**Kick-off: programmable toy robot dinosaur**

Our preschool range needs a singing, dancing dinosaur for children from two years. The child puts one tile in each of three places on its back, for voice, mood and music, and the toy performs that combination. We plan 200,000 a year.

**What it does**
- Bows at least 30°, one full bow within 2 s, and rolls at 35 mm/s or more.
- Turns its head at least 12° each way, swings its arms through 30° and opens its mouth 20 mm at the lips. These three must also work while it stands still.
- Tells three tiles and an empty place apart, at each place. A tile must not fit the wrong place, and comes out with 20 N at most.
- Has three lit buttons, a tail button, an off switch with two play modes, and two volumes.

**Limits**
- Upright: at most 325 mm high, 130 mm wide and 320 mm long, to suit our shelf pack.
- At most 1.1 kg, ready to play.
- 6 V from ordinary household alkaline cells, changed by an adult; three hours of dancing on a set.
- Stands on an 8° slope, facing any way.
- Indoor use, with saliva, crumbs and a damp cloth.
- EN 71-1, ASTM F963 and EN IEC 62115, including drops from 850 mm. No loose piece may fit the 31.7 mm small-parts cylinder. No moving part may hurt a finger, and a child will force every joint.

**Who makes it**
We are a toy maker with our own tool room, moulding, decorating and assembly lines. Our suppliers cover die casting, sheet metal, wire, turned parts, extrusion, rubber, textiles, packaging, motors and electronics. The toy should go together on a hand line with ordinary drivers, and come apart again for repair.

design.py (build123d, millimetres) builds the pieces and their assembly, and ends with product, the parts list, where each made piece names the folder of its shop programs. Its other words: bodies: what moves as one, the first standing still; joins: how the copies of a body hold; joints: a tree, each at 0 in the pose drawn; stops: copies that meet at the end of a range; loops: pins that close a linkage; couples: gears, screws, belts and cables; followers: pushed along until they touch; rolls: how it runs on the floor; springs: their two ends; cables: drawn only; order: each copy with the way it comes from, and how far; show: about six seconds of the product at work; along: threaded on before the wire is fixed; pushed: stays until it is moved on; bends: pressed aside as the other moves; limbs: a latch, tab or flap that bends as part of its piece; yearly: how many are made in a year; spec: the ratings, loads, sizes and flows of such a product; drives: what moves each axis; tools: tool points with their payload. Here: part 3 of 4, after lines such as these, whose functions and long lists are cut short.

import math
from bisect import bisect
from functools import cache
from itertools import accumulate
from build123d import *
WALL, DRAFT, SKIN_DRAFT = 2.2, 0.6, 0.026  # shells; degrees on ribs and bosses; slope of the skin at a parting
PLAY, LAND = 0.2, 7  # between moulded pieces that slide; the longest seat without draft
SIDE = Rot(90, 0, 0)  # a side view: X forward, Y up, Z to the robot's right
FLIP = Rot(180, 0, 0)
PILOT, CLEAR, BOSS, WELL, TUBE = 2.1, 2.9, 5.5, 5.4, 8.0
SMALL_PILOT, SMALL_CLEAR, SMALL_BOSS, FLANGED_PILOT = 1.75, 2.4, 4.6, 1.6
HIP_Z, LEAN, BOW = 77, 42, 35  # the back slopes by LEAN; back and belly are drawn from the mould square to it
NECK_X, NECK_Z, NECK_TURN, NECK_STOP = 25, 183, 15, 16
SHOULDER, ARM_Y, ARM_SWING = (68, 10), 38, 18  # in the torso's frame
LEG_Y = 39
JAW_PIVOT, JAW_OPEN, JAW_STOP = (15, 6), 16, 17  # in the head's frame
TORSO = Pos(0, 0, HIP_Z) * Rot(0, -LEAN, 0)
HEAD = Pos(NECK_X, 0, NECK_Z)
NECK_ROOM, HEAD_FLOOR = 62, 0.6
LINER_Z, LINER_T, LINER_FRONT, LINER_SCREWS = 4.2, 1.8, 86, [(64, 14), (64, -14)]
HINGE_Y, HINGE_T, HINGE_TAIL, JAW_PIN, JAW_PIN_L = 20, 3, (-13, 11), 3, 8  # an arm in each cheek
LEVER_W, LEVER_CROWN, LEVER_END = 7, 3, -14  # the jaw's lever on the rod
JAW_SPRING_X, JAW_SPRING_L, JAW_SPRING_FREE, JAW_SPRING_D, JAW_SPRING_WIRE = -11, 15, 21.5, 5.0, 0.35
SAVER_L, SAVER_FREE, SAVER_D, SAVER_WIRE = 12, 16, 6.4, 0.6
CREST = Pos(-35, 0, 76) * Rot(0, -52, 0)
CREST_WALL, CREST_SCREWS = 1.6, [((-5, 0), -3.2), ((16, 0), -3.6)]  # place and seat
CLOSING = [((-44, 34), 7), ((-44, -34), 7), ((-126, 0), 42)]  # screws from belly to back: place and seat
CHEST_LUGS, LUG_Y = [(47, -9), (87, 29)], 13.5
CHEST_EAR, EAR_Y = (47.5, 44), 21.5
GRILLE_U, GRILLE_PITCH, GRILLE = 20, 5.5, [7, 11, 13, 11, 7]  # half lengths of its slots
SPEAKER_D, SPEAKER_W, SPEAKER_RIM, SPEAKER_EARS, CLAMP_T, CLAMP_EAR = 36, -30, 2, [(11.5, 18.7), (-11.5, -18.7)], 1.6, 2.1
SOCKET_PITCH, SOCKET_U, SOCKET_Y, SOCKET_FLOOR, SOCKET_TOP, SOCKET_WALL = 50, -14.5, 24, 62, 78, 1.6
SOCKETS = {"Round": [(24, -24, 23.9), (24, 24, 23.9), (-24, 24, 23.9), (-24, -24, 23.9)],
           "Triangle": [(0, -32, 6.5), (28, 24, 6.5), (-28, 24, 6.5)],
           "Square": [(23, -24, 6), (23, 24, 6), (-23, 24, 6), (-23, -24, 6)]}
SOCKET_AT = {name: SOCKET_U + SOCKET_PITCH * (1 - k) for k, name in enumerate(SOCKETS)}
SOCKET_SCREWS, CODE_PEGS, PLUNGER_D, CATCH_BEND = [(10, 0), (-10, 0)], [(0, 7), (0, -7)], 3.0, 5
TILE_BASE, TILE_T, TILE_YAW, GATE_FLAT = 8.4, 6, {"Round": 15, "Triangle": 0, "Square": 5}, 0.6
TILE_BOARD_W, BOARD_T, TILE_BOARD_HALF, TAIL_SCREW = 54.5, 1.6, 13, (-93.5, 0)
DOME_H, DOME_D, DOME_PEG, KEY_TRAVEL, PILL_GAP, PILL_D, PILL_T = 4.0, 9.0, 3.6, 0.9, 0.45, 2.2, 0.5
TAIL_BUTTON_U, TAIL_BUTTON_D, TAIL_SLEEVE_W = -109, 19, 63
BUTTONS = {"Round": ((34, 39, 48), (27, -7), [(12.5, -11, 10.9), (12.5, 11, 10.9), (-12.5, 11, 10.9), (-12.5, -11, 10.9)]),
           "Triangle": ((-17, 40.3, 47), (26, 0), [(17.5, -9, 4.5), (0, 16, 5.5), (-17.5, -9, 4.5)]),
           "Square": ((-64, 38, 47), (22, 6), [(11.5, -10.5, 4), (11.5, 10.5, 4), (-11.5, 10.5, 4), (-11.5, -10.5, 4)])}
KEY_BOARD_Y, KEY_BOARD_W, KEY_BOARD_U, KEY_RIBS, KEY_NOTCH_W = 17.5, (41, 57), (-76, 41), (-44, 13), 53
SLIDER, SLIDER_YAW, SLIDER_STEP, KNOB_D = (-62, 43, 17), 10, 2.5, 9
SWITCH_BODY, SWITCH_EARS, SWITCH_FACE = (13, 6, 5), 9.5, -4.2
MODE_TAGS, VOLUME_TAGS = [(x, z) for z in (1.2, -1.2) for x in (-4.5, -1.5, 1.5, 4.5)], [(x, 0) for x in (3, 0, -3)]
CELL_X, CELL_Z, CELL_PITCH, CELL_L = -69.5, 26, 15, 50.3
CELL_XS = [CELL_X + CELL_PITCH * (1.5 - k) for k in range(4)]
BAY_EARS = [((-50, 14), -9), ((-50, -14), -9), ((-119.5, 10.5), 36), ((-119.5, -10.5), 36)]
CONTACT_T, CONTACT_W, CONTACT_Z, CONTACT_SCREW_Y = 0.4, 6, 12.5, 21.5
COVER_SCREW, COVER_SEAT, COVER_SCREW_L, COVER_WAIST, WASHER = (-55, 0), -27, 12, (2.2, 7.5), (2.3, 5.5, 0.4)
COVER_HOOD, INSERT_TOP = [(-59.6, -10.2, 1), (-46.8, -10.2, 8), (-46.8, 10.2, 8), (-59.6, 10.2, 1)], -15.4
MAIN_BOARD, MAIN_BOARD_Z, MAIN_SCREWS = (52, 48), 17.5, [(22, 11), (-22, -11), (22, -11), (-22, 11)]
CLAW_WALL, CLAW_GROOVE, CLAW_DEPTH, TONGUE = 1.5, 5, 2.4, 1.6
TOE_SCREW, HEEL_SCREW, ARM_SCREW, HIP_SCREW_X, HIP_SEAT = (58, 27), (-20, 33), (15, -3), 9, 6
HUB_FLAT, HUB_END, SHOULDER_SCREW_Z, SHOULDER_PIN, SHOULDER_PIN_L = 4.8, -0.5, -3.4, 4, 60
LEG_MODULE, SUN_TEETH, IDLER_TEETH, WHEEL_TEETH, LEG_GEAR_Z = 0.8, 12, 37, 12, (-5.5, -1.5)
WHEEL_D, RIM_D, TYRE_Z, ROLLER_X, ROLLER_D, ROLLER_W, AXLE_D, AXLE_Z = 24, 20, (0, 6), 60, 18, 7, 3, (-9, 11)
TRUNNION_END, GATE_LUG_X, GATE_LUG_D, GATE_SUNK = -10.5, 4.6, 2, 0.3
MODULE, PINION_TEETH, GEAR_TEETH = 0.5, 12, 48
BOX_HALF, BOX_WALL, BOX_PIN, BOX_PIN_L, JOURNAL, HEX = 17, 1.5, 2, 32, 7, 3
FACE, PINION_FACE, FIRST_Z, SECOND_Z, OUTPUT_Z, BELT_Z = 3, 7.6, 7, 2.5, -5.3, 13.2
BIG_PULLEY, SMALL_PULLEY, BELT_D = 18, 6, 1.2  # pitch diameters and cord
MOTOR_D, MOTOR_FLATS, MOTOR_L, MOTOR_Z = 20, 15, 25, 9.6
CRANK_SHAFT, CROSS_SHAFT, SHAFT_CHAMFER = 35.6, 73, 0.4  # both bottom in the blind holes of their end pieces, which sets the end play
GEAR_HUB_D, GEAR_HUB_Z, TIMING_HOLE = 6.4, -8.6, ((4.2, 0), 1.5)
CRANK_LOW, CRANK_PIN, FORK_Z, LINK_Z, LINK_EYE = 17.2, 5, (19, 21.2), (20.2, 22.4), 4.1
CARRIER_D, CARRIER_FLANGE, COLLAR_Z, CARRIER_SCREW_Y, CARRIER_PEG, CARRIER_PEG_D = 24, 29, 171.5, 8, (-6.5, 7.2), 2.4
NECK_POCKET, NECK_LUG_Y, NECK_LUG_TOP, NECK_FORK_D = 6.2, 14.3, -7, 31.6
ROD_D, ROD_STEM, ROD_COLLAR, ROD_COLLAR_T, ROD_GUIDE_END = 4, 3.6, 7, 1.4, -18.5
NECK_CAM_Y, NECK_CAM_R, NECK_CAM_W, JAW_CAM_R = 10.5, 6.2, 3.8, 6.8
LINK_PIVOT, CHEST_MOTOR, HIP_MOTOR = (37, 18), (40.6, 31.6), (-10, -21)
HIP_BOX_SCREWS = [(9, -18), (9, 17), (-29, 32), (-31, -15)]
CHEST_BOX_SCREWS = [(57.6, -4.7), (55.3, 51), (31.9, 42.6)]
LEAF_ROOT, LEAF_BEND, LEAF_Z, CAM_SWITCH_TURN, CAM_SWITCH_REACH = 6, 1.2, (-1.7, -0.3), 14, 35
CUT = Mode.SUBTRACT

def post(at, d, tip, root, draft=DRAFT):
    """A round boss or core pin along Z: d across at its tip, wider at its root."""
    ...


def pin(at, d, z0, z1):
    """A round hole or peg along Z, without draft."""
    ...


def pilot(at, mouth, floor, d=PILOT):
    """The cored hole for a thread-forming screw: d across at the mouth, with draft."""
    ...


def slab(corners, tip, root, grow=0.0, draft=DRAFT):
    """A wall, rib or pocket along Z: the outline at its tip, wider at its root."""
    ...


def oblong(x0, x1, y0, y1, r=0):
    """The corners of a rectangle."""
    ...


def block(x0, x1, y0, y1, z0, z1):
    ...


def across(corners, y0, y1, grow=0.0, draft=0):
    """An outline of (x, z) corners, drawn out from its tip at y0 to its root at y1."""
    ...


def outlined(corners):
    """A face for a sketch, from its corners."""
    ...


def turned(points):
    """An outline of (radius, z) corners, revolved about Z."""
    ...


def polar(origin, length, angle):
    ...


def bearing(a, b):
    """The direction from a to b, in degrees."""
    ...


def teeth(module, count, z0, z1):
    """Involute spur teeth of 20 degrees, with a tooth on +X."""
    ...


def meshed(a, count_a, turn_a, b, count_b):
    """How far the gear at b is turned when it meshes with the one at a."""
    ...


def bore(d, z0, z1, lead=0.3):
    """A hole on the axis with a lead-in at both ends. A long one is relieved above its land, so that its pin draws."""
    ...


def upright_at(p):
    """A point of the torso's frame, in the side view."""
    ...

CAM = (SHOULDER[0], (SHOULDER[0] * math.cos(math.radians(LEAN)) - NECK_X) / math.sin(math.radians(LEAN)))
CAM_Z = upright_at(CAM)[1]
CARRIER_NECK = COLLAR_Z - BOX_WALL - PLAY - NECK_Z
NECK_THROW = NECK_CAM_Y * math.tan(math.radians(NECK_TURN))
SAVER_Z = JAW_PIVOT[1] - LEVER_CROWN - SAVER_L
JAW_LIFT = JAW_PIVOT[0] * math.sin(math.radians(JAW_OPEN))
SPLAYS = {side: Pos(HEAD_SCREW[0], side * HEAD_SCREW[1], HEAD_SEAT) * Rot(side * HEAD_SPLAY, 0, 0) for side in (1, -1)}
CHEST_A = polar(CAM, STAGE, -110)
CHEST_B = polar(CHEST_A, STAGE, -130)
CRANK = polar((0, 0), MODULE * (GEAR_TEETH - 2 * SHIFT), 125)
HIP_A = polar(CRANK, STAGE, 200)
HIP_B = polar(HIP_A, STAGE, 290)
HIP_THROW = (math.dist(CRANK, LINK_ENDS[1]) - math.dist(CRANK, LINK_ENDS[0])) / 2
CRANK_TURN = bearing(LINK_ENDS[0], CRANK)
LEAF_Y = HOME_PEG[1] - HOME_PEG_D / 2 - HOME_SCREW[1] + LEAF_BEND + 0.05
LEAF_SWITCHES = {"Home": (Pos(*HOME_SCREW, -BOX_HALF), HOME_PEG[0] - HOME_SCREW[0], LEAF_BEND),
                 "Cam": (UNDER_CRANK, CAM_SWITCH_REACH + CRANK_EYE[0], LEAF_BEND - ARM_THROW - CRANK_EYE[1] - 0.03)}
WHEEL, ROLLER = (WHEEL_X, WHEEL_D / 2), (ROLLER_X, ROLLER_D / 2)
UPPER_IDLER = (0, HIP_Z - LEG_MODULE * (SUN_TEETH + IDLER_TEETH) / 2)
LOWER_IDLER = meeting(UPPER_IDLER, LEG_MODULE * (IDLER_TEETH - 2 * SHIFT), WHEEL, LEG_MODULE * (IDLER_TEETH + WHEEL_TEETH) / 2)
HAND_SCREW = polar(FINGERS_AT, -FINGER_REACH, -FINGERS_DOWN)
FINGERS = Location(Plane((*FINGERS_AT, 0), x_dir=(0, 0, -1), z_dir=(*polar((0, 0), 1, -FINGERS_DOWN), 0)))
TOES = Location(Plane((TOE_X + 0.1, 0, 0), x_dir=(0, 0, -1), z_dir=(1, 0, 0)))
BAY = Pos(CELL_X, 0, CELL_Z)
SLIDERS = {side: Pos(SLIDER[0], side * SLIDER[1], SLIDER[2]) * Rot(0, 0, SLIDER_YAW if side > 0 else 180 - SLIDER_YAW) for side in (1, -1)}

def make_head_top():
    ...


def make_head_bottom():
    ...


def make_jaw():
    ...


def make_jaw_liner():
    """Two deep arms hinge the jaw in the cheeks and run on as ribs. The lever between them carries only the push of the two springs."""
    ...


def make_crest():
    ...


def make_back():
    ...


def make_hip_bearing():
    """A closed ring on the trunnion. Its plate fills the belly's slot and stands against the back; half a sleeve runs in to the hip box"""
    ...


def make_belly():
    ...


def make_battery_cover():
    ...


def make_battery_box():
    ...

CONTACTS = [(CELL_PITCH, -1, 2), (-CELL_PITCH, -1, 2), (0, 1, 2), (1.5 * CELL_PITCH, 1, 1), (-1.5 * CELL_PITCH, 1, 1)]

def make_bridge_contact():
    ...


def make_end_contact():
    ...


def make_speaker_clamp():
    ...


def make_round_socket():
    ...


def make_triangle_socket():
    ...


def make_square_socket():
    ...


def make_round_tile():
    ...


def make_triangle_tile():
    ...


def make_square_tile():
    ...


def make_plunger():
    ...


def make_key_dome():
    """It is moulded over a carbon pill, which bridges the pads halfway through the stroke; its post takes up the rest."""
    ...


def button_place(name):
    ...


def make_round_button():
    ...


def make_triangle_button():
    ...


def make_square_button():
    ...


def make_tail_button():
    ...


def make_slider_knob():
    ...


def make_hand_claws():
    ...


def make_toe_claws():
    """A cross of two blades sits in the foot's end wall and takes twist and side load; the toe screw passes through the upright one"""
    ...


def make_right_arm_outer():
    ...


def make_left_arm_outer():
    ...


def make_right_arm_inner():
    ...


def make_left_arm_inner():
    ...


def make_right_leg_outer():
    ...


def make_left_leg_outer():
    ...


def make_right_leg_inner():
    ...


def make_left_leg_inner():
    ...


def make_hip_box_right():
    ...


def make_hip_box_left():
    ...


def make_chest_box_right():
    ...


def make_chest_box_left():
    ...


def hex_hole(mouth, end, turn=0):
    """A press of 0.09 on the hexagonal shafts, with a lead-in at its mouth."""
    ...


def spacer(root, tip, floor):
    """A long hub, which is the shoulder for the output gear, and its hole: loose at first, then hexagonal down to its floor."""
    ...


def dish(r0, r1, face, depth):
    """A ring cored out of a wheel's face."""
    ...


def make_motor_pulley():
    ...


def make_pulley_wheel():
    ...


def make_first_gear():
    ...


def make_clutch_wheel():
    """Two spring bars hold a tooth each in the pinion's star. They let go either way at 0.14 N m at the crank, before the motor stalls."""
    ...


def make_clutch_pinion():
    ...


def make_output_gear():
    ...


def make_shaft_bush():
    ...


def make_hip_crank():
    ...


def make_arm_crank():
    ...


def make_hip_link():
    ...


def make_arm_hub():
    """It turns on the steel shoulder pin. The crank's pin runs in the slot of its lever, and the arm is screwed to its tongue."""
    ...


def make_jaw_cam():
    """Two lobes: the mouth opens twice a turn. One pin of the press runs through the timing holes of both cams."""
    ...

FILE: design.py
def make_neck_cam():
    """A slice of a ball, so that it fills the carrier's fork at any angle."""
    r, half = NECK_CAM_R, NECK_CAM_W / 2
    with BuildPart() as part:
        with BuildSketch(Plane.XZ):
            with BuildLine():
                rim = ThreePointArc((math.sqrt(r * r - half * half), -half), (r, 0), (math.sqrt(r * r - half * half), half))
                Polyline(rim @ 1, (0, half), (0, -half), rim @ 0)
            make_face()
        revolve(axis=Axis.Z)
        add([s.moved(Pos(-NECK_THROW, 0, 0)) for s in (hex_hole(-half, 3, LEAN), pin(*TIMING_HOLE, -3, 3))], mode=CUT)
    return part.part


def make_neck_carrier():
    """It turns in the collar. Two lugs meet the collar's pockets just beyond the cam's swing, and take a child's twist off the fork."""
    r, neck, stop = CARRIER_D / 2, CARRIER_NECK, math.radians(NECK_STOP)
    low, screws = neck - 1.8, [(0, side * CARRIER_SCREW_Y) for side in (1, -1)]
    well_floor = SAVER_Z - ROD_COLLAR_T - 0.4
    root, tip = ((NECK_POCKET - y * math.sin(stop)) / math.cos(stop) for y in (r - 1, NECK_LUG_Y))
    lug = [(-root, r - 1), (root, r - 1), (tip, NECK_LUG_Y), (-tip, NECK_LUG_Y)]
    with BuildPart() as part:
        add([post((0, 0), CARRIER_D, HEAD_FLOOR, neck), pin((0, 0), CARRIER_FLANGE, low, neck)])
        inside = [post((0, 0), ROD_COLLAR + 3.3, well_floor - 1.6, 0), *(post(p, BOSS + 0.5, -8, 0) for p in screws),
                  slab(oblong(-0.8, 0.8, -r, r), -8.5, 0)]
        add(post((0, 0), CARRIER_D - 3.6, HEAD_FLOOR - WALL, low - 0.5).cut(*inside), mode=CUT)
        add(post((0, 0), ROD_D + 3, ROD_GUIDE_END, well_floor - 1))
        add([slab(lug, NECK_LUG_TOP, neck - 0.1, -0.06).moved(Rot(0, 0, turn)) for turn in (0, 180)])
        peg = turned([(0, 0), (CARRIER_PEG_D / 2, 0), (CARRIER_PEG_D / 2, 2.2), (CARRIER_PEG_D / 2 - 0.5, 3), (0, 3)])
        add([peg.moved(Pos(CARRIER_PEG[0], side * CARRIER_PEG[1], HEAD_FLOOR)) for side in (1, -1)])
        # The fork on the neck cam, bridged above it; its outer corners are rounded off to swing past the gearbox's screw lug
        tip, roof, top = CAM_Z - NECK_Z - 5, CAM_Z - NECK_Z + NECK_CAM_R + NECK_THROW + 0.5, low + 0.9
        plate = across([(-8.6, tip), (8.6, tip), (11.8, roof), (11.9, top), (-11.9, top), (-11.8, roof)], 0, 20)
        gap = slab(oblong(-NECK_CAM_R + 0.05, NECK_CAM_R - 0.05, 0, 20), top + 1, tip - 1).cut(slab(oblong(-8, 8, r - 1.7, 25), roof, top + 2))
        add((plate & slab(oblong(-r, r, NECK_CAM_Y - 1.7, NECK_CAM_Y + 1.9), tip, top) & post((0, 0), NECK_FORK_D, tip, top)).cut(gap))
        guide, well_r = (ROD_D + 0.15) / 2, ROD_COLLAR / 2 + 0.15
        add(turned([(0, ROD_GUIDE_END), (guide, ROD_GUIDE_END), (guide, well_floor - 1), (guide + 1, well_floor), (well_r, well_floor),
                    (well_r + 0.13, HEAD_FLOOR - 0.6), (well_r + 0.6, HEAD_FLOOR), (0, HEAD_FLOOR)]), mode=CUT)
        add([pilot(p, HEAD_FLOOR, -6.8) for p in screws], mode=CUT)
    return part.part


def rod_pilot():
    top = JAW_PIVOT[1] + LEVER_CROWN
    return pilot((0, 0), top, top - 5.5, FLANGED_PILOT)


def make_jaw_rod():
    """The saver spring stands on its collar and holds the jaw's lever up under its screw. It gives when the open mouth is pushed shut."""
    tip, top, r, stem, collar = CAM_Z + JAW_CAM_R - NECK_Z, JAW_PIVOT[1] + LEVER_CROWN, ROD_D / 2, ROD_STEM / 2, SAVER_Z - ROD_COLLAR_T
    with BuildPart() as part:
        with BuildSketch(Plane.XZ):
            with BuildLine():
                end = RadiusArc((0, tip), (r, tip + r), -r)
                Polyline(end @ 1, (r, collar), (ROD_COLLAR / 2, collar), (ROD_COLLAR / 2, SAVER_Z), (2.4, SAVER_Z), (stem, SAVER_Z + 2),
                         (stem, top - 0.3), (stem - 0.3, top), (0, top), end @ 0)
            make_face()
        revolve(axis=Axis.Z)
        # A flat on the collar keeps the gate's vestige off the carrier
        add([rod_pilot(), block(-5, 5, ROD_COLLAR / 2 - GATE_FLAT, 5, collar - 1, SAVER_Z + 1)], mode=CUT)
    return part.part


def coil(outer, wire, length):
    with BuildPart() as part:
        with BuildSketch():
            Circle(outer / 2)
            Circle(outer / 2 - wire, mode=CUT)
        extrude(amount=length)
    return part.part


def make_jaw_spring():
    return coil(JAW_SPRING_D, JAW_SPRING_WIRE, JAW_SPRING_L)


def make_saver_spring():
    return coil(SAVER_D, SAVER_WIRE, SAVER_L)


def shaft(length):
    half, r = length / 2, HEX / math.sqrt(3)
    with BuildPart() as part:
        with BuildSketch():
            RegularPolygon(HEX / 2, 6, major_radius=False)
        extrude(amount=half, both=True)
        end = [(r - SHAFT_CHAMFER, half), (r + 0.1, half - SHAFT_CHAMFER - 0.1)]
        add(turned([(0, -half), *((x, -z) for x, z in end), *reversed(end), (0, half)]), mode=Mode.INTERSECT)
    return part.part


def make_crank_shaft():
    return shaft(CRANK_SHAFT)


def make_cross_shaft():
    return shaft(CROSS_SHAFT)


def make_hip_pinion():
    low, high = LEG_GEAR_Z
    hub, hole = spacer(TRUNNION_END - 3, -GEAR_HUB_Z - LEG_Y, CROSS_SHAFT / 2 - LEG_Y)
    with BuildPart() as part:
        add(teeth(LEG_MODULE, SUN_TEETH, low, high))
        with BuildSketch(Plane.XZ):
            add(outlined([(0, TRUNNION_END - 3), (JOURNAL / 2 - 0.1, TRUNNION_END - 3), (JOURNAL / 2, TRUNNION_END - 2.7),
                         (JOURNAL / 2, TRUNNION_END + 0.2), (4.1, TRUNNION_END + 0.2), (4.15, low), (0, low)]))
        revolve(axis=Axis.Z)
        add(hub)
        add(hole, mode=CUT)
    return part.part


def make_leg_gear():
    low, high = LEG_GEAR_Z
    with BuildPart() as part:
        add(teeth(LEG_MODULE, IDLER_TEETH, low, high))
        add([dish(3.2, 11.5, low, 1.1), dish(3.2, 11.5, high, -1.1)], mode=CUT)
        add(pin((0, 0), 6, low - 0.3, high + 1.6))
        # A lug beside the hub takes the gate, clear of the boss that the hub runs on
        add(slab(oblong(2, GATE_LUG_X + GATE_LUG_D / 2, -GATE_LUG_D / 2, GATE_LUG_D / 2, 0.9), high + 1.6, high - 1.5))
        add(bore(AXLE_D + 0.1, low - 0.3, high + 1.6), mode=CUT)
    return part.part


def make_wheel():
    (low, high), (z0, z1), r = LEG_GEAR_Z, TYRE_Z, RIM_D / 2
    with BuildPart() as part:
        add(teeth(LEG_MODULE, WHEEL_TEETH, low, z0 - 0.9))
        with BuildSketch(Plane.XZ):
            add(outlined([(0, low - 0.3), (3, low - 0.3), (3, z0 - 0.9), (r + 1, z0 - 0.9), (r + 1, z0), (r, z0), (r - 0.07, z1), (r - 1.6, z1),
                         (r - 1.8, z0 + 1), (3.2, z0 + 1), (3, z1 + 0.5), (0, z1 + 0.5)]))
        revolve(axis=Axis.Z)
        add(bore(AXLE_D + 0.1, low - 0.3, z1 + 0.5), mode=CUT)
    return part.part


def make_tyre():
    z0, z1 = TYRE_Z
    with BuildPart() as part:
        with BuildSketch(Plane.XZ):
            add(outlined([(RIM_D / 2 - 0.25, z0), (WHEEL_D / 2, z0, 1.2), (WHEEL_D / 2, z1, 1.2), (RIM_D / 2 - 0.25, z1)]))
        revolve(axis=Axis.Z)
    return part.part


def make_toe_roller():
    r, half = ROLLER_D / 2, ROLLER_W / 2
    with BuildPart() as part:
        with BuildSketch(Plane.XZ):
            add(outlined([(0, -half), (r - 0.04, -half, 1), (r, 0), (r - 0.04, half, 1), (0, half)]))
        revolve(axis=Axis.Z)
        add([dish(3, r - 1.6, half, -2.6), dish(3, r - 1.6, -half, 2.6), bore(AXLE_D + 0.1, -half, half)], mode=CUT)
        # The gate's lug lies below the face, so that its vestige clears the leg
        add(slab(oblong(2.5, GATE_LUG_X + GATE_LUG_D / 2, -GATE_LUG_D / 2, GATE_LUG_D / 2, 0.9), half - GATE_SUNK, 0))
    return part.part


# ---------------------------------------------------------------- boards

TILE_BOARD = oblong(TAIL_BUTTON_U - 6, SOCKET_AT["Round"] + 14.5, -TILE_BOARD_HALF, TILE_BOARD_HALF, 2)
TILE_SCREWS = [(u + x, y) for u in SOCKET_AT.values() for x, y in SOCKET_SCREWS] + [TAIL_SCREW]
TILE_KEYS = [(u + x, y) for u in SOCKET_AT.values() for x, y in CODE_PEGS] + [(TAIL_BUTTON_U, 0)]
# The key board is drawn as seen from the left, so its X runs toward the tail
KEY_BOARD_PLACE = Location(Plane((0, KEY_BOARD_Y, 0), x_dir=(-1, 0, 0), z_dir=(0, 1, 0)))
FLANK_KEYS = [(-u, w) for (u, _, w), _, _ in BUTTONS.values()]
FLANK_LAMPS, LAMP_PITCH, LAMP_HOLE = [(x + 7, y) for x, y in FLANK_KEYS], 2.54, 0.8  # beside the domes, under the buttons
KEY_BOARD = [(-KEY_BOARD_U[1], KEY_BOARD_W[0], 1), (-KEY_BOARD_U[0], KEY_BOARD_W[0], 1), (-KEY_BOARD_U[0], KEY_BOARD_W[1], 1),
             *(c for u in KEY_RIBS for c in ((-u + 2.7, KEY_BOARD_W[1], 0.5), (-u + 2.7, KEY_NOTCH_W - 0.1, 0.5), (-u - 2.7, KEY_NOTCH_W - 0.1, 0.5),
                                             (-u - 2.7, KEY_BOARD_W[1], 0.5))),
             (-KEY_BOARD_U[1], KEY_BOARD_W[1], 1)]
MAIN_OUTLINE = oblong(-MAIN_BOARD[0] / 2, MAIN_BOARD[0] / 2, -MAIN_BOARD[1] / 2, MAIN_BOARD[1] / 2, 2)
BOARD_HOLE, DOME_PEG_HOLE, PLUG_PITCH, PLUG_H = 2.7, 1.2, 2, 6  # the plugs are JST PH, but for those below
# Cells, switches and speaker each have a series of their own (JST EH, JST ZH, Molex PicoBlade), so that no lead fits where it would do harm
PLUG_SERIES = {"battery": "EH", "home": "ZH", "cam": "ZH", "volume": "ZH", "speaker": "PicoBlade"}
PLUG_SIZES = {"PH": (PLUG_PITCH, PLUG_H), "EH": (2.5, 6), "ZH": (1.5, 4.5), "PicoBlade": (1.25, 4.2)}  # pitch and height
MAIN_PLUGS = {"battery": ((21.1, 20), 0), "mode": ((11.2, 20), 0), "home": ((2, 20), 0), "cam": ((-5.2, 20), 0), "keys": ((-16.4, 20), 0),
              "volume": ((10, -20), 0), "speaker": ((2, -20), 0), "tiles": ((-9.6, -20), 0),
              "hip motor": ((22, -3.6), 90), "chest motor": ((22, 3.6), 90)}
TILE_PLUG, KEY_PLUG = ((-84, 0), 90), ((53, 46), 0)


def bare_board(outline, screws, keys, lamps=()):
    with BuildPart() as part:
        with BuildSketch():
            add(outlined(outline))
            if screws:
                with Locations(*screws):
                    Circle(BOARD_HOLE / 2, mode=CUT)
            if keys:
                with Locations(*keys), GridLocations(2 * DOME_PEG, 0, 2, 1):
                    Circle(DOME_PEG_HOLE / 2, mode=CUT)
            if lamps:
                with Locations(*lamps), GridLocations(LAMP_PITCH, 0, 2, 1):
                    Circle(LAMP_HOLE / 2, mode=CUT)
        extrude(amount=BOARD_T)
    return part.part


def make_main_board():
    return bare_board(MAIN_OUTLINE, MAIN_SCREWS, [])


def make_tile_board():
    return bare_board(TILE_BOARD, TILE_SCREWS, TILE_KEYS)


def make_key_board():
    return bare_board(KEY_BOARD, [], FLANK_KEYS, FLANK_LAMPS)


# ---------------------------------------------------------------- bought parts

def screw(d, length, head_d, head_h):
    with BuildPart() as part:
        with BuildSketch(Plane.XZ):
            add(outlined([(0, -length), (d / 10, -length), (d / 2, 0.8 * d - length), (d / 2, 0), (head_d / 2, 0), (head_d / 2, 0.58 * head_h),
                         (head_d / 3, head_h), (0, head_h)]))
        revolve(axis=Axis.Z)
        add([block(-a, a, -b, b, head_h / 2, 5) for a, b in ((0.5 * d, 0.3), (0.3, 0.5 * d))], mode=CUT)
    return part.part


def tapping(d, length):
    return screw(d, length, 1.89 * d, 0.83 * d)


def cover_screw():
    """A captive screw: a washer on its waist keeps it in the cover."""
    waist, free = COVER_WAIST
    with BuildPart() as part:
        with BuildSketch(Plane.XZ):
            add(outlined([(0, -COVER_SCREW_L), (1.15, -COVER_SCREW_L), (1.5, 0.35 - COVER_SCREW_L), (1.5, -free), (waist / 2, -free), (waist / 2, 0),
                          (2.8, 0), (2.8, 2.4, 1.2), (0, 2.4)]))
        revolve(axis=Axis.Z)
        add([block(-a, a, -b, b, 1.2, 5) for a, b in ((1.5, 0.35), (0.35, 1.5))], mode=CUT)
    return part.part


def retaining_washer():
    bore_d, outer, thick = WASHER
    return turned([(bore_d / 2, 0), (outer / 2, 0), (outer / 2, thick), (bore_d / 2, thick)])


def cover_insert():
    return turned([(1.5, -4), (2, -4), (2, 0), (1.5, 0)])


def dowel(d, length):
    r, c = d / 2, d / 10
    return turned([(0, 0), (r - c, 0), (r, c), (r, length - c), (r - c, length), (0, length)])

def motor_can():
    with BuildPart() as part:
        with BuildSketch():
            Circle(MOTOR_D / 2)
            Rectangle(MOTOR_FLATS, MOTOR_D, mode=Mode.INTERSECT)
        extrude(amount=-MOTOR_L)
        add([pin((0, 0), 10, -MOTOR_L - 2, -MOTOR_L), pin((0, 0), 6, 0, 1.6),
             *(block(-1, 1, y - 0.2, y + 0.2, -MOTOR_L - 3.5, -MOTOR_L) for y in (7.7, -7.7))])
        add(pin((0, 0), 2.06, -MOTOR_L - 1, 2), mode=CUT)
    return part.part


def motor_shaft():
    return pin((0, 0), 2, -MOTOR_L - 0.9, 9.5)


def belt(span):
    """From the motor at the origin to the pulley wheel on +X."""
    r0, r1 = SMALL_PULLEY / 2, BIG_PULLEY / 2
    angle = math.degrees(math.acos((r0 - r1) / span))
    a, b, c, d = polar((0, 0), r0, angle), polar((0, 0), r0, -angle), polar((span, 0), r1, -angle), polar((span, 0), r1, angle)
    path = [Edge.make_three_point_arc(a, (-r0, 0), b), Edge.make_line(b, c), Edge.make_three_point_arc(c, (span + r1, 0), d), Edge.make_line(d, a)]
    runs = [Solid.sweep(Face(Wire.make_circle(BELT_D / 2, Plane(e @ 0, x_dir=(0, 0, 1), z_dir=e % 0))), Wire(e)) for e in path]
    return runs[0].fuse(*runs[1:])


def carbon_pill():
    return pin((0, 0), PILL_D, PILL_GAP, PILL_GAP + PILL_T)


def lamp():
    """An LED of 3 mm, with its leads cut off at the board; they are drawn with the solder that fills their holes."""
    body = turned([(0, 0), (1.9, 0), (1.9, 1), (1.5, 1), (1.5, 5.3, 1.2), (0, 5.3)])
    return body.fuse(*(pin((x, 0), LAMP_HOLE + 0.05, -BOARD_T, 0.5) for x in (LAMP_PITCH / 2, -LAMP_PITCH / 2)))


def cell():
    return turned([(0, 0), (6.75, 0), (7.15, 0.5), (7.15, 48.6), (6.75, 49.1), (2.55, 49.1), (2.55, CELL_L), (0, CELL_L)])


SPEAKER_TAGS = [(x, -11, 4) for x in (-2, 2)]


def speaker():
    r = SPEAKER_D / 2
    basket = turned([(0, 1.8), (5, 1.8), (r - 2, 0.6), (r - 2, 0), (r, 0), (r, SPEAKER_RIM), (r - 4, SPEAKER_RIM),
                     (9, 3.4), (8, 3.4), (8, 5.5), (0, 5.5)])
    return basket.fuse(*(block(x - 0.8, x + 0.8, y - 1, y + 1, 2.2, z) for x, y, z in SPEAKER_TAGS))


def switch_case(travel, tags):
    length, deep, high = SWITCH_BODY
    middle = SWITCH_FACE - deep / 2
    with BuildPart() as part:
        add([block(-length / 2, length / 2, SWITCH_FACE - deep, SWITCH_FACE, -high / 2, high / 2),
             slab(oblong(-SWITCH_EARS - 2.3, SWITCH_EARS + 2.3, middle - 2.3, middle + 2.3, 2), -high / 2, 1 - high / 2, draft=0)])
        add([block(x - 0.5, x + 0.5, SWITCH_FACE - deep - 2.5, middle, z - 0.2, z + 0.2) for x, z in tags])
        add([block(-2 - travel / 2, 2 + travel / 2, middle - 1, SWITCH_FACE - 0.9, -1.55, 1.55),
             block(-1.2 - travel / 2, 1.2 + travel / 2, middle, 0, -1.05, 1.05)], mode=CUT)
        add([pin((x, middle), 2.4, -4, 0) for x in (SWITCH_EARS, -SWITCH_EARS)], mode=CUT)
    return part.part


def switch_lever():
    return block(-2, 2, SWITCH_FACE - SWITCH_BODY[1] / 2 - 0.95, SWITCH_FACE - 0.95, -1.5, 1.5).fuse(block(-1, 1, SWITCH_FACE - 1, 0, -1, 1))


def bent_leaf(name, tip, under=0.0):
    _, reach, bend = LEAF_SWITCHES[name]
    root = math.copysign(LEAF_ROOT, reach)
    end = reach + math.copysign(1, reach) * tip
    y = LEAF_Y - under - bend * (end - root) / (reach - root)
    return slab([(end, y - 0.3), (root, LEAF_Y - under - 0.3), (root, LEAF_Y - under), (end, y)], *LEAF_Z, draft=0)


def leaf_switch(name):
    """Its case, tags and short leaf. It closes after 0.5, and is bent by LEAF_BEND at most."""
    way = math.copysign(1, LEAF_SWITCHES[name][1])
    with BuildPart() as part:
        add([block(way * LEAF_ROOT, -way * 3.5, -3, 3.5, -3, 0), bent_leaf(name, -8, 0.3)])
        add([block(-way * 3, -way * 5.4, v - 0.15, v + 0.15, -2.5, -0.5) for v in (-1.5, 1.5)])
        add(pin((0, 0), 2.4, -4, 1), mode=CUT)
    return part.part


# ---------------------------------------------------------------- where the pieces stand

SIDES = (-1, 1)  # right, left
HIP_BOX, CHEST_BOX = Pos(0, 0, HIP_Z) * SIDE, TORSO * SIDE
LEGS = {side: Pos(0, side * LEG_Y, 0) * SIDE for side in SIDES}
ARMS = {side: Pos(upright_at(SHOULDER)[0], side * ARM_Y, upright_at(SHOULDER)[1]) * SIDE for side in SIDES}


def at(frame, p, z=0.0, turn=0.0, flip=False):
    return frame * Pos(*p, z) * Rot(0, 0, turn) * (FLIP if flip else Location())


def on_limb(frames, side, p, z=0.0, turn=0.0, inward=False):
    """A place on the right or left limb, z outward from its parting."""
    return at(frames[side], p, -side * z, turn, (side > 0) != inward)


def train(frame, out, turn, a, b, motor):
    """The places of a gearbox's second and first gear, pulley wheel and motor, for its output gear at out."""
    second = meshed(out, GEAR_TEETH, turn, a, PINION_TEETH)
    first = meshed(a, GEAR_TEETH, second, b, PINION_TEETH)
    pulley = meshed(b, GEAR_TEETH, first, a, PINION_TEETH)
    return at(frame, a, SECOND_Z, second), at(frame, b, FIRST_Z, first), at(frame, a, BELT_Z, pulley), at(frame, motor, MOTOR_Z, bearing(motor, a))


CROSS_TURN = meshed(CRANK, GEAR_TEETH, CRANK_TURN, (0, 0), GEAR_TEETH)
UPPER_TURN = meshed((0, HIP_Z), SUN_TEETH, CROSS_TURN, UPPER_IDLER, IDLER_TEETH)
LOWER_TURN = meshed(UPPER_IDLER, IDLER_TEETH, UPPER_TURN, LOWER_IDLER, IDLER_TEETH)
WHEEL_TURN = meshed(LOWER_IDLER, IDLER_TEETH, LOWER_TURN, WHEEL, WHEEL_TEETH)
TRAINS = [train(HIP_BOX, CRANK, CRANK_TURN, HIP_A, HIP_B, HIP_MOTOR), train(CHEST_BOX, CAM, 90, CHEST_A, CHEST_B, CHEST_MOTOR)]
OUTPUTS = [at(HIP_BOX, CRANK, OUTPUT_Z, CRANK_TURN), at(HIP_BOX, (0, 0), OUTPUT_Z, CROSS_TURN), at(CHEST_BOX, CAM, OUTPUT_Z, 90)]
HUBS = [at(CHEST_BOX, SHOULDER, 0, 90, side > 0) for side in SIDES]
CRANK_PIN_AT = polar(CRANK, HIP_THROW, CRANK_TURN)
ON_BELT = Pos(0, 0, BELT_Z - MOTOR_Z)
VOLUME_AT = Pos(-SLIDER_STEP / 2, 0, 0)
DOMES = [at(TORSO, p, TILE_BOARD_W) for p in TILE_KEYS] + [at(TORSO * KEY_BOARD_PLACE, p, BOARD_T) for p in FLANK_KEYS]
HOME_PLACE, CAM_PLACE = (CHEST_BOX * place for place, *_ in LEAF_SWITCHES.values())


def contact_place(x, side):
    return at(BAY, (x, side * CONTACT_SCREW_Y), CONTACT_Z, 0 if side > 0 else 180)


if __name__ == "__main__":
    hand, toes, knob, lever, led = make_hand_claws(), make_toe_claws(), make_slider_knob(), switch_lever(), lamp()
    gear, pulley, small_pulley, can, rotor = make_first_gear(), make_pulley_wheel(), make_motor_pulley(), motor_can(), motor_shaft()
    clutch_wheel, clutch_pinion, output_gear = make_clutch_wheel(), make_clutch_pinion(), make_output_gear()
    crank_shaft, arm_crank, hub, hip_bearing = make_crank_shaft(), make_arm_crank(), make_arm_hub(), make_hip_bearing()
    pinion, idler, wheel, tyre, roller = make_hip_pinion(), make_leg_gear(), make_wheel(), make_tyre(), make_toe_roller()
    dome, pill, plunger, bridge, end, aa = make_key_dome(), carbon_pill(), make_plunger(), make_bridge_contact(), make_end_contact(), cell()
    usual, long, small, flanged = tapping(2.6, 8), tapping(2.6, 10), tapping(2.2, 6.5), screw(2, 4, 6.5, 1.6)
    box_pin, axle, jaw_pin = dowel(BOX_PIN, BOX_PIN_L), dowel(AXLE_D, AXLE_Z[1] - AXLE_Z[0]), dowel(JAW_PIN, JAW_PIN_L)
    switch_ears = [(x, SWITCH_FACE - SWITCH_BODY[1] / 2) for x in (SWITCH_EARS, -SWITCH_EARS)]
    assembly = Compound(children=[
        HIP_BOX * make_hip_box_left(),  # Hip box left-1
        HIP_BOX * make_hip_box_right(),  # Hip box right-1
        CHEST_BOX * make_chest_box_left(),  # Chest box left-1
        CHEST_BOX * make_chest_box_right(),  # Chest box right-1
        *[at(HIP_BOX, p, WALL) * usual for p in HIP_BOX_SCREWS],  # Hip box screw
        *[at(CHEST_BOX, p, WALL) * usual for p in CHEST_BOX_SCREWS],  # Chest box screw
        *[at(box, p, BOX_HALF - BOX_PIN_L) * box_pin for box, p in ((HIP_BOX, HIP_A), (HIP_BOX, HIP_B), (CHEST_BOX, CHEST_A), (CHEST_BOX, CHEST_B))],  # Gear pin
        *[t[0] * clutch_pinion for t in TRAINS],  # Clutch pinion
        *[t[0] * clutch_wheel for t in TRAINS],  # Clutch wheel
        *[t[1] * gear for t in TRAINS],  # First gear
        *[t[2] * pulley for t in TRAINS],  # Pulley wheel
        *[t[3] * can for t in TRAINS],  # Motor
        *[t[3] * rotor for t in TRAINS],  # Motor shaft
        *[t[3] * ON_BELT * small_pulley for t in TRAINS],  # Motor pulley
        TRAINS[0][3] * ON_BELT * belt(math.dist(HIP_MOTOR, HIP_A)),  # Hip belt-1
        TRAINS[1][3] * ON_BELT * belt(math.dist(CHEST_MOTOR, CHEST_A)),  # Chest belt-1
        *[place * output_gear for place in OUTPUTS],  # Output gear
        at(HIP_BOX, CRANK, 0, CRANK_TURN) * make_shaft_bush(),  # Shaft bush-1
        at(HIP_BOX, CRANK, 0, CRANK_TURN) * crank_shaft,  # Crank shaft-1
        at(CHEST_BOX, CAM, 0, 90) * crank_shaft,  # Crank shaft-2
        at(HIP_BOX, (0, 0), 0, CROSS_TURN) * make_cross_shaft(),  # Cross shaft-1
        at(HIP_BOX, CRANK, 0, CRANK_TURN) * make_hip_crank(),  # Hip crank-1
        at(HIP_BOX, CRANK_PIN_AT, LINK_Z[0], CRANK_TURN + 180) * make_hip_link(),  # Hip link-1
        *[at(box, p, LINK_Z[1] + PLAY) * flanged for box, p in ((HIP_BOX, CRANK_PIN_AT), (CHEST_BOX, LINK_PIVOT))],  # Link screw
        *[at(CHEST_BOX, CAM, 0, -90 * side, side > 0) * arm_crank for side in SIDES],  # Arm crank
        at(CHEST_BOX, CAM, OUTPUT_Z + FACE + 0.1, 90 - LEAN) * make_jaw_cam(),  # Jaw cam-1
        at(CHEST_BOX, polar(CAM, NECK_THROW, 90 - LEAN), -NECK_CAM_Y, 90 - LEAN) * make_neck_cam(),  # Neck cam-1
        HEAD * make_neck_carrier(),  # Neck carrier-1
        HEAD * make_jaw_rod(),  # Jaw rod-1
        at(HEAD, (0, 0), SAVER_Z) * make_saver_spring(),  # Saver spring-1
        at(HEAD, (0, 0), JAW_PIVOT[1] + LEVER_CROWN) * flanged,  # Rod screw-1
        HOME_PLACE * leaf_switch("Home"),  # Home switch-1
        HOME_PLACE * bent_leaf("Home", 2.5),  # Home switch leaf-1
        at(HOME_PLACE, (0, 0), -3, flip=True) * tapping(2.2, 9.5),  # Home switch screw-1
        CAM_PLACE * leaf_switch("Cam"),  # Cam switch-1
        CAM_PLACE * bent_leaf("Cam", 8),  # Cam switch leaf-1
        at(CAM_PLACE, (0, 0), -3, flip=True) * tapping(2.2, 9.5),  # Cam switch screw-1

        *[TORSO * Rot(0, 0, 90 + 90 * side) * SIDE * hip_bearing for side in SIDES],  # Hip bearing
        TORSO * make_back(),  # Back-1
        TORSO * make_belly(),  # Belly-1
        *[at(TORSO, (CHEST_EAR[0], side * EAR_Y), CHEST_EAR[1], flip=True) * usual for side in SIDES],  # Ear screw
        *[at(TORSO, (u, side * LUG_Y), w - WALL, flip=True) * usual for u, w in CHEST_LUGS for side in SIDES],  # Chest screw
        *[at(TORSO, p, seat, flip=True) * long for p, seat in CLOSING],  # Belly screw
        at(TORSO, (SOCKET_AT["Round"], 0), SOCKET_FLOOR) * make_round_socket(),  # Round socket-1
        at(TORSO, (SOCKET_AT["Triangle"], 0), SOCKET_FLOOR) * make_triangle_socket(),  # Triangle socket-1
        at(TORSO, (SOCKET_AT["Square"], 0), SOCKET_FLOOR) * make_square_socket(),  # Square socket-1
        at(TORSO, (SOCKET_AT["Round"], 0), SOCKET_FLOOR + SOCKET_WALL, TILE_YAW["Round"]) * make_round_tile(),  # Round tile-1
        at(TORSO, (SOCKET_AT["Triangle"], 0), SOCKET_FLOOR + SOCKET_WALL, TILE_YAW["Triangle"]) * make_triangle_tile(),  # Triangle tile-1
        at(TORSO, (SOCKET_AT["Square"], 0), SOCKET_FLOOR + SOCKET_WALL, TILE_YAW["Square"]) * make_square_tile(),  # Square tile-1
        *[at(TORSO, p, TILE_BOARD_W + DOME_H - KEY_TRAVEL) * plunger for p in TILE_KEYS[:-1]],  # Plunger
        at(TORSO, (TAIL_BUTTON_U, 0), TAIL_SLEEVE_W) * make_tail_button(),  # Tail button-1
        at(TORSO, (0, 0), TILE_BOARD_W - BOARD_T) * make_tile_board(),  # Tile board-1
        *[at(TORSO, p, TILE_BOARD_W - BOARD_T, flip=True) * usual for p in TILE_SCREWS],  # Tile board screw
        *[place * dome for place in DOMES],  # Key dome
        *[place * pill for place in DOMES],  # Carbon pill
        *[at(TORSO * KEY_BOARD_PLACE, p, BOARD_T) * led for p in FLANK_LAMPS],  # Lamp
        TORSO * KEY_BOARD_PLACE * make_key_board(),  # Key board-1
        *[at(TORSO, (u, KEY_BOARD_Y + BOARD_T + SMALL_BOSS / 2 + 0.1), KEY_BOARD_W[0], flip=True) * flanged for u in KEY_RIBS],  # Key board screw
        TORSO * button_place("Round") * make_round_button(),  # Round button-1
        TORSO * button_place("Triangle") * make_triangle_button(),  # Triangle button-1
        TORSO * button_place("Square") * make_square_button(),  # Square button-1
        TORSO * SLIDERS[1] * switch_case(2 * SLIDER_STEP, MODE_TAGS),  # Mode switch-1
        TORSO * SLIDERS[1] * lever,  # Mode switch lever-1
        TORSO * SLIDERS[-1] * switch_case(SLIDER_STEP, VOLUME_TAGS),  # Volume switch-1
        TORSO * SLIDERS[-1] * VOLUME_AT * lever,  # Volume switch lever-1
        *[TORSO * place * SIDE.inverse() * knob for place in (SLIDERS[1], SLIDERS[-1] * VOLUME_AT)],  # Slider knob
        *[at(TORSO * SLIDERS[side], p, 1 - SWITCH_BODY[2] / 2) * small for side in (1, -1) for p in switch_ears],  # Switch screw
        at(TORSO, (GRILLE_U, 0), SPEAKER_W) * speaker(),  # Speaker-1
        at(TORSO, (GRILLE_U, 0), SPEAKER_W + SPEAKER_RIM) * make_speaker_clamp(),  # Speaker clamp-1
        *[at(TORSO, (GRILLE_U + x, y), SPEAKER_W + SPEAKER_RIM + CLAMP_EAR) * small for x, y in SPEAKER_EARS],  # Speaker screw

        BAY * make_battery_box(),  # Battery box-1
        *[at(TORSO, p, w + WALL) * usual for p, w in BAY_EARS],  # Battery box screw
        *[contact_place(x, side) * bridge for x, side, cells in CONTACTS if cells == 2],  # Bridge contact
        *[contact_place(x, side) * end for x, side, cells in CONTACTS if cells == 1],  # End contact
        *[contact_place(x, side) * Pos(0, 0, CONTACT_T) * tapping(2.2, 5) for x, side, _ in CONTACTS],  # Contact screw
        *[Pos(x, 0, CELL_Z) * Rot(0, 0, 180 * k) * Rot(-90, 0, 0) * Pos(0, 0, -CELL_L / 2) * aa for k, x in enumerate(CELL_XS)],  # Cell
        BAY * Pos(0, 0, MAIN_BOARD_Z) * make_main_board(),  # Main board-1
        *[at(BAY, p, MAIN_BOARD_Z + BOARD_T) * usual for p in MAIN_SCREWS],  # Main board screw
        TORSO * make_battery_cover(),  # Battery cover-1
        at(TORSO, COVER_SCREW, INSERT_TOP) * cover_insert(),  # Cover insert-1
        at(TORSO, COVER_SCREW, COVER_SEAT, flip=True) * cover_screw(),  # Cover screw-1
        at(TORSO, COVER_SCREW, COVER_SEAT + WALL - WASHER[2] - 0.1) * retaining_washer(),  # Retaining washer-1

        HEAD * make_head_bottom(),  # Head bottom-1
        HEAD * make_head_top(),  # Head top-1
        HEAD * CREST * make_crest(),  # Crest-1
        *[at(HEAD * CREST, p, seat, flip=True) * usual for p, seat in CREST_SCREWS],  # Crest screw
        *[HEAD * SPLAYS[side] * FLIP * long for side in SIDES],  # Head screw
        *[at(HEAD, (0, side * CARRIER_SCREW_Y), HEAD_FLOOR + WALL) * usual for side in SIDES],  # Neck screw
        HEAD * make_jaw(),  # Jaw-1
        HEAD * make_jaw_liner(),  # Jaw liner-1
        *[at(HEAD, p, LINER_Z + LINER_T) * usual for p in LINER_SCREWS],  # Jaw screw
        *[at(HEAD * SIDE, JAW_PIVOT, -side * HINGE_Y - JAW_PIN_L / 2) * jaw_pin for side in SIDES],  # Jaw pin
        at(HEAD, (JAW_SPRING_X, 0), JAW_PIVOT[1]) * make_jaw_spring(),  # Jaw spring-1

        at(CHEST_BOX, SHOULDER, -SHOULDER_PIN_L / 2) * dowel(SHOULDER_PIN, SHOULDER_PIN_L),  # Shoulder pin-1
        *[place * hub for place in HUBS],  # Arm hub
        *[place * Pos(-HUB_FLAT - WALL - 0.05, 0, ARM_Y + SHOULDER_SCREW_Z) * Rot(0, -90, 0) * long for place in HUBS],  # Shoulder screw
        ARMS[-1] * make_right_arm_inner(),  # Right arm inner-1
        ARMS[-1] * make_right_arm_outer(),  # Right arm outer-1
        ARMS[1] * make_left_arm_inner(),  # Left arm inner-1
        ARMS[1] * make_left_arm_outer(),  # Left arm outer-1
        *[ARMS[side] * FINGERS * hand for side in SIDES],  # Hand claws
        *[on_limb(ARMS, side, ARM_SCREW, -WALL, inward=True) * usual for side in SIDES],  # Arm screw
        *[on_limb(ARMS, side, HAND_SCREW, -WALL - TONGUE / 2, inward=True) * long for side in SIDES],  # Hand screw

        LEGS[-1] * make_right_leg_inner(),  # Right leg inner-1
        LEGS[-1] * make_right_leg_outer(),  # Right leg outer-1
        LEGS[1] * make_left_leg_inner(),  # Left leg inner-1
        LEGS[1] * make_left_leg_outer(),  # Left leg outer-1
        *[LEGS[side] * TOES * toes for side in SIDES],  # Toe claws
        *[on_limb(LEGS, side, (0, HIP_Z), 0, CROSS_TURN) * pinion for side in SIDES],  # Hip pinion
        *[on_limb(LEGS, side, p, 0, turn) * idler for side in SIDES for p, turn in ((UPPER_IDLER, UPPER_TURN), (LOWER_IDLER, LOWER_TURN))],  # Leg gear
        *[on_limb(LEGS, side, WHEEL, 0, WHEEL_TURN) * wheel for side in SIDES],  # Wheel
        *[on_limb(LEGS, side, WHEEL) * tyre for side in SIDES],  # Tyre
        *[on_limb(LEGS, side, ROLLER) * roller for side in SIDES],  # Toe roller
        *[on_limb(LEGS, side, p, AXLE_Z[0]) * axle for side in SIDES for p in (UPPER_IDLER, LOWER_IDLER, WHEEL, ROLLER)],  # Axle
        *[on_limb(LEGS, side, (x, HIP_Z), HIP_SEAT) * long for side in SIDES for x in (HIP_SCREW_X, -HIP_SCREW_X)],  # Hip screw
        *[on_limb(LEGS, side, HEEL_SCREW, -WALL, inward=True) * usual for side in SIDES],  # Heel screw
        *[on_limb(LEGS, side, TOE_SCREW, -WALL - TONGUE / 2, inward=True) * long for side in SIDES],  # Toe screw
    ])


# ---------------------------------------------------------------- the product

def each(name, *numbers):
    return [f"{name}-{k}" for k in numbers]


def spot(frame, x=0.0, y=0.0, z=0.0):
    return tuple((frame * Pos(x, y, z)).position)


def way(frame, x, y, z):
    return tuple(Vector(spot(frame, x, y, z)) - frame.position)


def hinge(name, on, place, moves=None, axis=(0, 1, 0), **more):
    return {"name": name, "type": "hinge", "on": on, "moves": moves or name, "at": place, "axis": axis, **more}


def slide(name, on, place, axis, ends, **more):
    return {"name": name, "type": "slide", "on": on, "moves": name, "at": place, "axis": axis, "range": ends, **more}


def mesh(follows, drive, follower_teeth, driver_teeth, *between):
    return {"follows": follows, "drive": drive, "ratio": -driver_teeth / follower_teeth, "between": between}


def put(copies, source=None, travel=60):
    return {"put": [copies] if isinstance(copies, str) else copies, **({"from": source, "travel": travel} if source else {})}


def group(name, *steps):
    return {"group": name, "steps": steps}


UP, DOWN, LEFT, RIGHT = (0, 0, 1), (0, 0, -1), (0, 1, 0), (0, -1, 0)
DORSAL, VENTRAL = way(TORSO, 0, 0, 1), way(TORSO, 0, 0, -1)
GREEN, WHITE, ORANGE, GREY, BLACK, NATURAL = (f"{c} plastic" for c in ("#6fbe2c", "#f1eee6", "#f26a1e", "#8a8d90", "#2a2a2c", "#ece7d8"))
COLOURS = {"Round": "#cc1626 plastic", "Triangle": "#f6c216 plastic", "Square": "#1e98d8 plastic"}
LIMBS = {"Right": (1, RIGHT, LEFT), "Left": (2, LEFT, RIGHT)}  # number of its copies, outward, inward
BOXES = {"hip": (1, "legs", "hip crank", HIP_BOX, HIP_A, HIP_B, HIP_MOTOR),
         "chest": (2, "torso", "cam shaft", CHEST_BOX, CHEST_A, CHEST_B, CHEST_MOTOR)}

MADE = [
    ("ABS", GREEN, ["Head top", "Head bottom", "Jaw", "Jaw liner", "Back",
                    *(f"{hand} {limb} {half}" for hand in LIMBS for limb in ("arm", "leg") for half in ("inner", "outer"))]),
    ("ABS", WHITE, ["Belly", "Battery cover", "Battery box", "Speaker clamp", "Hand claws", "Toe claws"]),
    ("ABS", ORANGE, ["Crest", "Tail button", "Slider knob"]),
    ("ABS", GREY, ["Hip box left", "Hip box right", "Chest box left", "Chest box right"]),
    *(("ABS", colour, [f"{name} socket", f"{name} tile"]) for name, colour in COLOURS.items()),
    *(("PC", colour, [f"{name} button"]) for name, colour in COLOURS.items()),
    ("acetal (POM)", NATURAL, ["Motor pulley", "Pulley wheel", "Clutch wheel", "Output gear", "Shaft bush", "Hip crank", "Arm crank", "Jaw cam",
                               "Neck cam", "Leg gear", "Plunger", "Hip bearing"]),
    ("acetal (POM)", ORANGE, ["Toe roller"]),
    ("PA6", BLACK, ["First gear", "Clutch pinion", "Jaw rod", "Hip pinion"]),
    ("PA6-GF30", BLACK, ["Hip link", "Arm hub", "Neck carrier"]),
    ("PA6", ORANGE, ["Wheel"]),
    ("TPE", "#f26a1e rubber", ["Tyre"]),
    ("silicone", "grey rubber", ["Key dome"]),
    ("cold-heading steel C10C", "steel", ["Crank shaft", "Cross shaft"]),
    ("spring steel", "steel", ["Jaw spring", "Saver spring"]),
    ("spring steel", "nickel", ["Bridge contact", "End contact"]),
    ("FR4", "green", ["Main board", "Tile board", "Key board"]),
]
MOTOR = {"bought": "brushed motor 130 with knurled shaft, 6 V 11000 rpm 0.5 A", "finish": "zinc steel", "material": "steel"}
RUBBER_BELT = {"finish": "black rubber", "material": "rubber NBR", "grams": 0.1}
MODE_SWITCH, VOLUME_SWITCH = ({"bought": f"slide switch {kind}, 12 V 2 A", "finish": BLACK, "material": "PA6"}
                              for kind in ("2 poles, 3 positions", "1 pole, 2 positions"))
HOME_SWITCH, CAM_SWITCH = ({"bought": f"leaf switch, {kind} leaf, 12 V 50 mA"} for kind in ("short", "long"))
LEAF_CASE, LEAF = {"finish": BLACK, "material": "PA6"}, {"finish": "brass", "material": "phosphor bronze", "flexible": True}
FLANGED_SCREW = {"bought": "flanged tapping screw 2 x 4", "finish": "zinc steel", "material": "steel", "grams": 0.3,
                 "threads": [{"male": True, "d": 2, "pitch": -0.6, "from": (0, 0, 0), "to": (0, 0, -4)}]}
BOUGHT = {
    **{f"{name} screw": {"bought": "TAPPING 2.6x8"} for name in ("Hip box", "Chest box", "Ear", "Chest", "Battery box", "Crest", "Neck", "Arm",
                                                                 "Heel", "Tile board", "Main board", "Jaw")},
    **{f"{name} screw": {"bought": "TAPPING 2.6x10"} for name in ("Belly", "Head", "Hip", "Shoulder", "Hand", "Toe")},
    **{f"{name} switch screw": {"bought": "TAPPING 2.2x9.5"} for name in LEAF_SWITCHES},
    **{f"{name} screw": {"bought": "TAPPING 2.2x6.5"} for name in ("Switch", "Speaker")},
    "Contact screw": {"bought": "TAPPING 2.2x5"}, **{f"{name} screw": FLANGED_SCREW for name in ("Link", "Key board", "Rod")},
    "Cover screw": {"bought": "captive screw M3 x 12, cross recess", "finish": "zinc steel", "material": "steel", "grams": 0.8,
                    "threads": [{"male": True, "d": 3, "pitch": 0.5, "from": (0, 0, -COVER_WAIST[1]), "to": (0, 0, -COVER_SCREW_L)}]},
    "Retaining washer": {"bought": "nylon retaining washer for M3", "finish": NATURAL, "material": "PA6", "grams": 0.01, "flexible": True},
    "Cover insert": {"bought": "INSERT M3x4"}, "Shoulder pin": {"bought": "ISO2338 4x60"},
    "Gear pin": {"bought": "knurled pin 2 x 32", "finish": "steel", "material": "steel", "grams": 0.8},
    "Axle": {"bought": "ISO2338 3x20"}, "Jaw pin": {"bought": "knurled pin 3 x 8", "finish": "steel", "material": "steel", "grams": 0.45},
    "Cell": {"bought": "CELL AA", "grams": 23},
    "Carbon pill": {"bought": "conductive carbon pill 2.2 x 0.5, under 100 ohm", "finish": "black rubber", "material": "silicone", "grams": 0.003},
    "Lamp": {"bought": "white LED 3 mm", "finish": WHITE, "material": "PC", "grams": 0.1},
    "Motor": {**MOTOR, "grams": 16.6}, "Motor shaft": {**MOTOR, "grams": 0.9},
    "Hip belt": {"bought": "round drive belt 1.2 x 33", **RUBBER_BELT}, "Chest belt": {"bought": "round drive belt 1.2 x 24", **RUBBER_BELT},
    "Mode switch": {**MODE_SWITCH, "grams": 1}, "Mode switch lever": {**MODE_SWITCH, "grams": 0.1},
    "Volume switch": {**VOLUME_SWITCH, "grams": 1}, "Volume switch lever": {**VOLUME_SWITCH, "grams": 0.1},
    "Home switch": HOME_SWITCH | LEAF_CASE, "Home switch leaf": HOME_SWITCH | LEAF,
    "Cam switch": CAM_SWITCH | LEAF_CASE, "Cam switch leaf": CAM_SWITCH | LEAF,
    "Speaker": {"bought": "speaker 36 mm, 8 ohm 0.5 W", "finish": "black plastic", "material": "steel", "grams": 7},
}
PIECES = {name: {"folder": name.lower().replace(" ", "_"), "material": material, "finish": finish} for material, finish, names in MADE
          for name in names} | BOUGHT
for springy in ("Bridge contact", "End contact"):
    PIECES[springy]["flexible"] = True

BODIES = {
    "legs": ["Hip box left-1", "Hip box right-1"],
    "torso": ["Chest box left-1", "Chest box right-1", *each("Chest box screw", 1, 2, 3), *each("Gear pin", 3, 4), "Motor-2", "Chest belt-1",
              "Link screw-2", "Home switch-1", "Home switch leaf-1", "Home switch screw-1",
              "Cam switch-1", "Cam switch leaf-1", "Cam switch screw-1", *each("Hip bearing", 1, 2),
              "Back-1", "Belly-1", *each("Ear screw", 1, 2), *each("Chest screw", 1, 2, 3, 4), *each("Belly screw", 1, 2, 3),
              *(f"{name} socket-1" for name in SOCKETS), "Tile board-1", *each("Tile board screw", *range(1, 8)), *each("Key dome", *range(1, 11)),
              *each("Carbon pill", *range(1, 11)), *each("Lamp", 1, 2, 3),
              "Key board-1", *each("Key board screw", 1, 2), "Mode switch-1", "Volume switch-1", *each("Switch screw", 1, 2, 3, 4),
              "Speaker-1", "Speaker clamp-1", *each("Speaker screw", 1, 2), "Battery box-1", *each("Battery box screw", 1, 2, 3, 4),
              *each("Bridge contact", 1, 2, 3), *each("End contact", 1, 2), *each("Contact screw", *range(1, 6)), *each("Cell", 1, 2, 3, 4),
              "Main board-1", *each("Main board screw", 1, 2, 3, 4), "Battery cover-1", "Cover insert-1", "Cover screw-1",
              "Retaining washer-1", "Shoulder pin-1"],
    "head": ["Neck carrier-1", "Head bottom-1", "Head top-1", "Crest-1", *each("Crest screw", 1, 2), *each("Head screw", 1, 2),
             *each("Neck screw", 1, 2), *each("Jaw pin", 1, 2), "Jaw spring-1"],
    "jaw": ["Jaw-1", "Jaw liner-1", *each("Jaw screw", 1, 2)],
    "jaw rod": ["Jaw rod-1", "Rod screw-1", "Saver spring-1"],
    "hip crank": ["Crank shaft-1", "Output gear-1", "Shaft bush-1", "Hip crank-1", "Link screw-1"],
    "hip link": ["Hip link-1"],
    "cross shaft": ["Cross shaft-1", "Output gear-2", *each("Hip pinion", 1, 2)],
    "cam shaft": ["Crank shaft-2", "Output gear-3", "Jaw cam-1", "Neck cam-1", *each("Arm crank", 1, 2)],
    "tail button": ["Tail button-1"],
    "mode slider": ["Mode switch lever-1", "Slider knob-1"],
    "volume slider": ["Volume switch lever-1", "Slider knob-2"],
}
JOINTS = [
    hinge("hip", "legs", spot(TORSO), "torso", range=(0, BOW)),
    hinge("neck", "torso", spot(HEAD), "head", UP, range=(-NECK_TURN, NECK_TURN)),
    hinge("jaw", "head", spot(HEAD * SIDE, *JAW_PIVOT), range=(0, JAW_OPEN)),
    slide("jaw rod", "head", spot(HEAD), UP, (0, JAW_LIFT)),
    hinge("hip crank", "legs", spot(HIP_BOX, *CRANK)),
    hinge("hip link", "hip crank", spot(HIP_BOX, *CRANK_PIN_AT, LINK_Z[0])),
    hinge("cross shaft", "legs", spot(HIP_BOX)),
    hinge("cam shaft", "torso", spot(CHEST_BOX, *CAM)),
    slide("tail button", "torso", spot(TORSO, TAIL_BUTTON_U, 0, TAIL_SLEEVE_W), VENTRAL, (0, KEY_TRAVEL)),
    slide("mode slider", "torso", spot(TORSO * SLIDERS[1]), way(TORSO * SLIDERS[1], 1, 0, 0), (-SLIDER_STEP, SLIDER_STEP),
          holds_by=["Mode switch-1", "Mode switch lever-1"]),
    slide("volume slider", "torso", spot(TORSO * SLIDERS[-1]), way(TORSO * SLIDERS[-1], 1, 0, 0), (0, SLIDER_STEP),
          holds_by=["Volume switch-1", "Volume switch lever-1"]),
]
JOINS = [(piece, BODIES[body][0], "press") for body in ("hip crank", "cross shaft", "cam shaft")
         for piece in BODIES[body][1:] if "screw" not in piece]
JOINS += [(p, "Head bottom-1", "press") for p in each("Jaw pin", 1, 2)]
JOINS += [("Head top-1", "Head bottom-1", "press")]  # two pegs keep the snout's seam shut; the head screws carry the load
JOINS += [("Cover insert-1", "Belly-1", "press")]  # it is knurled and goes in hot
JOINS += [(f"Key dome-{k}", "Tile board-1" if k <= len(TILE_KEYS) else "Key board-1", "press") for k in range(1, 11)]
JOINS += [(f"Key dome-{k}", f"Carbon pill-{k}", "overmould") for k in range(1, 11)]
JOINS += [(p, "Key board-1", "press") for p in each("Lamp", 1, 2, 3)]  # their leads are soldered in
COUPLES = [mesh("cross shaft", "hip crank", GEAR_TEETH, GEAR_TEETH, "Output gear-2", "Output gear-1")]

LOOPS = [{"between": ["hip link", "torso"], "at": spot(CHEST_BOX, *LINK_PIVOT, LINK_Z[0]), "axis": LEFT}]
BENDS = [("Home switch leaf-1", "Hip box left-1"), ("Cam switch leaf-1", "Arm crank-2"), ("Key dome-7", "Tail button-1")]
LATCHES = []
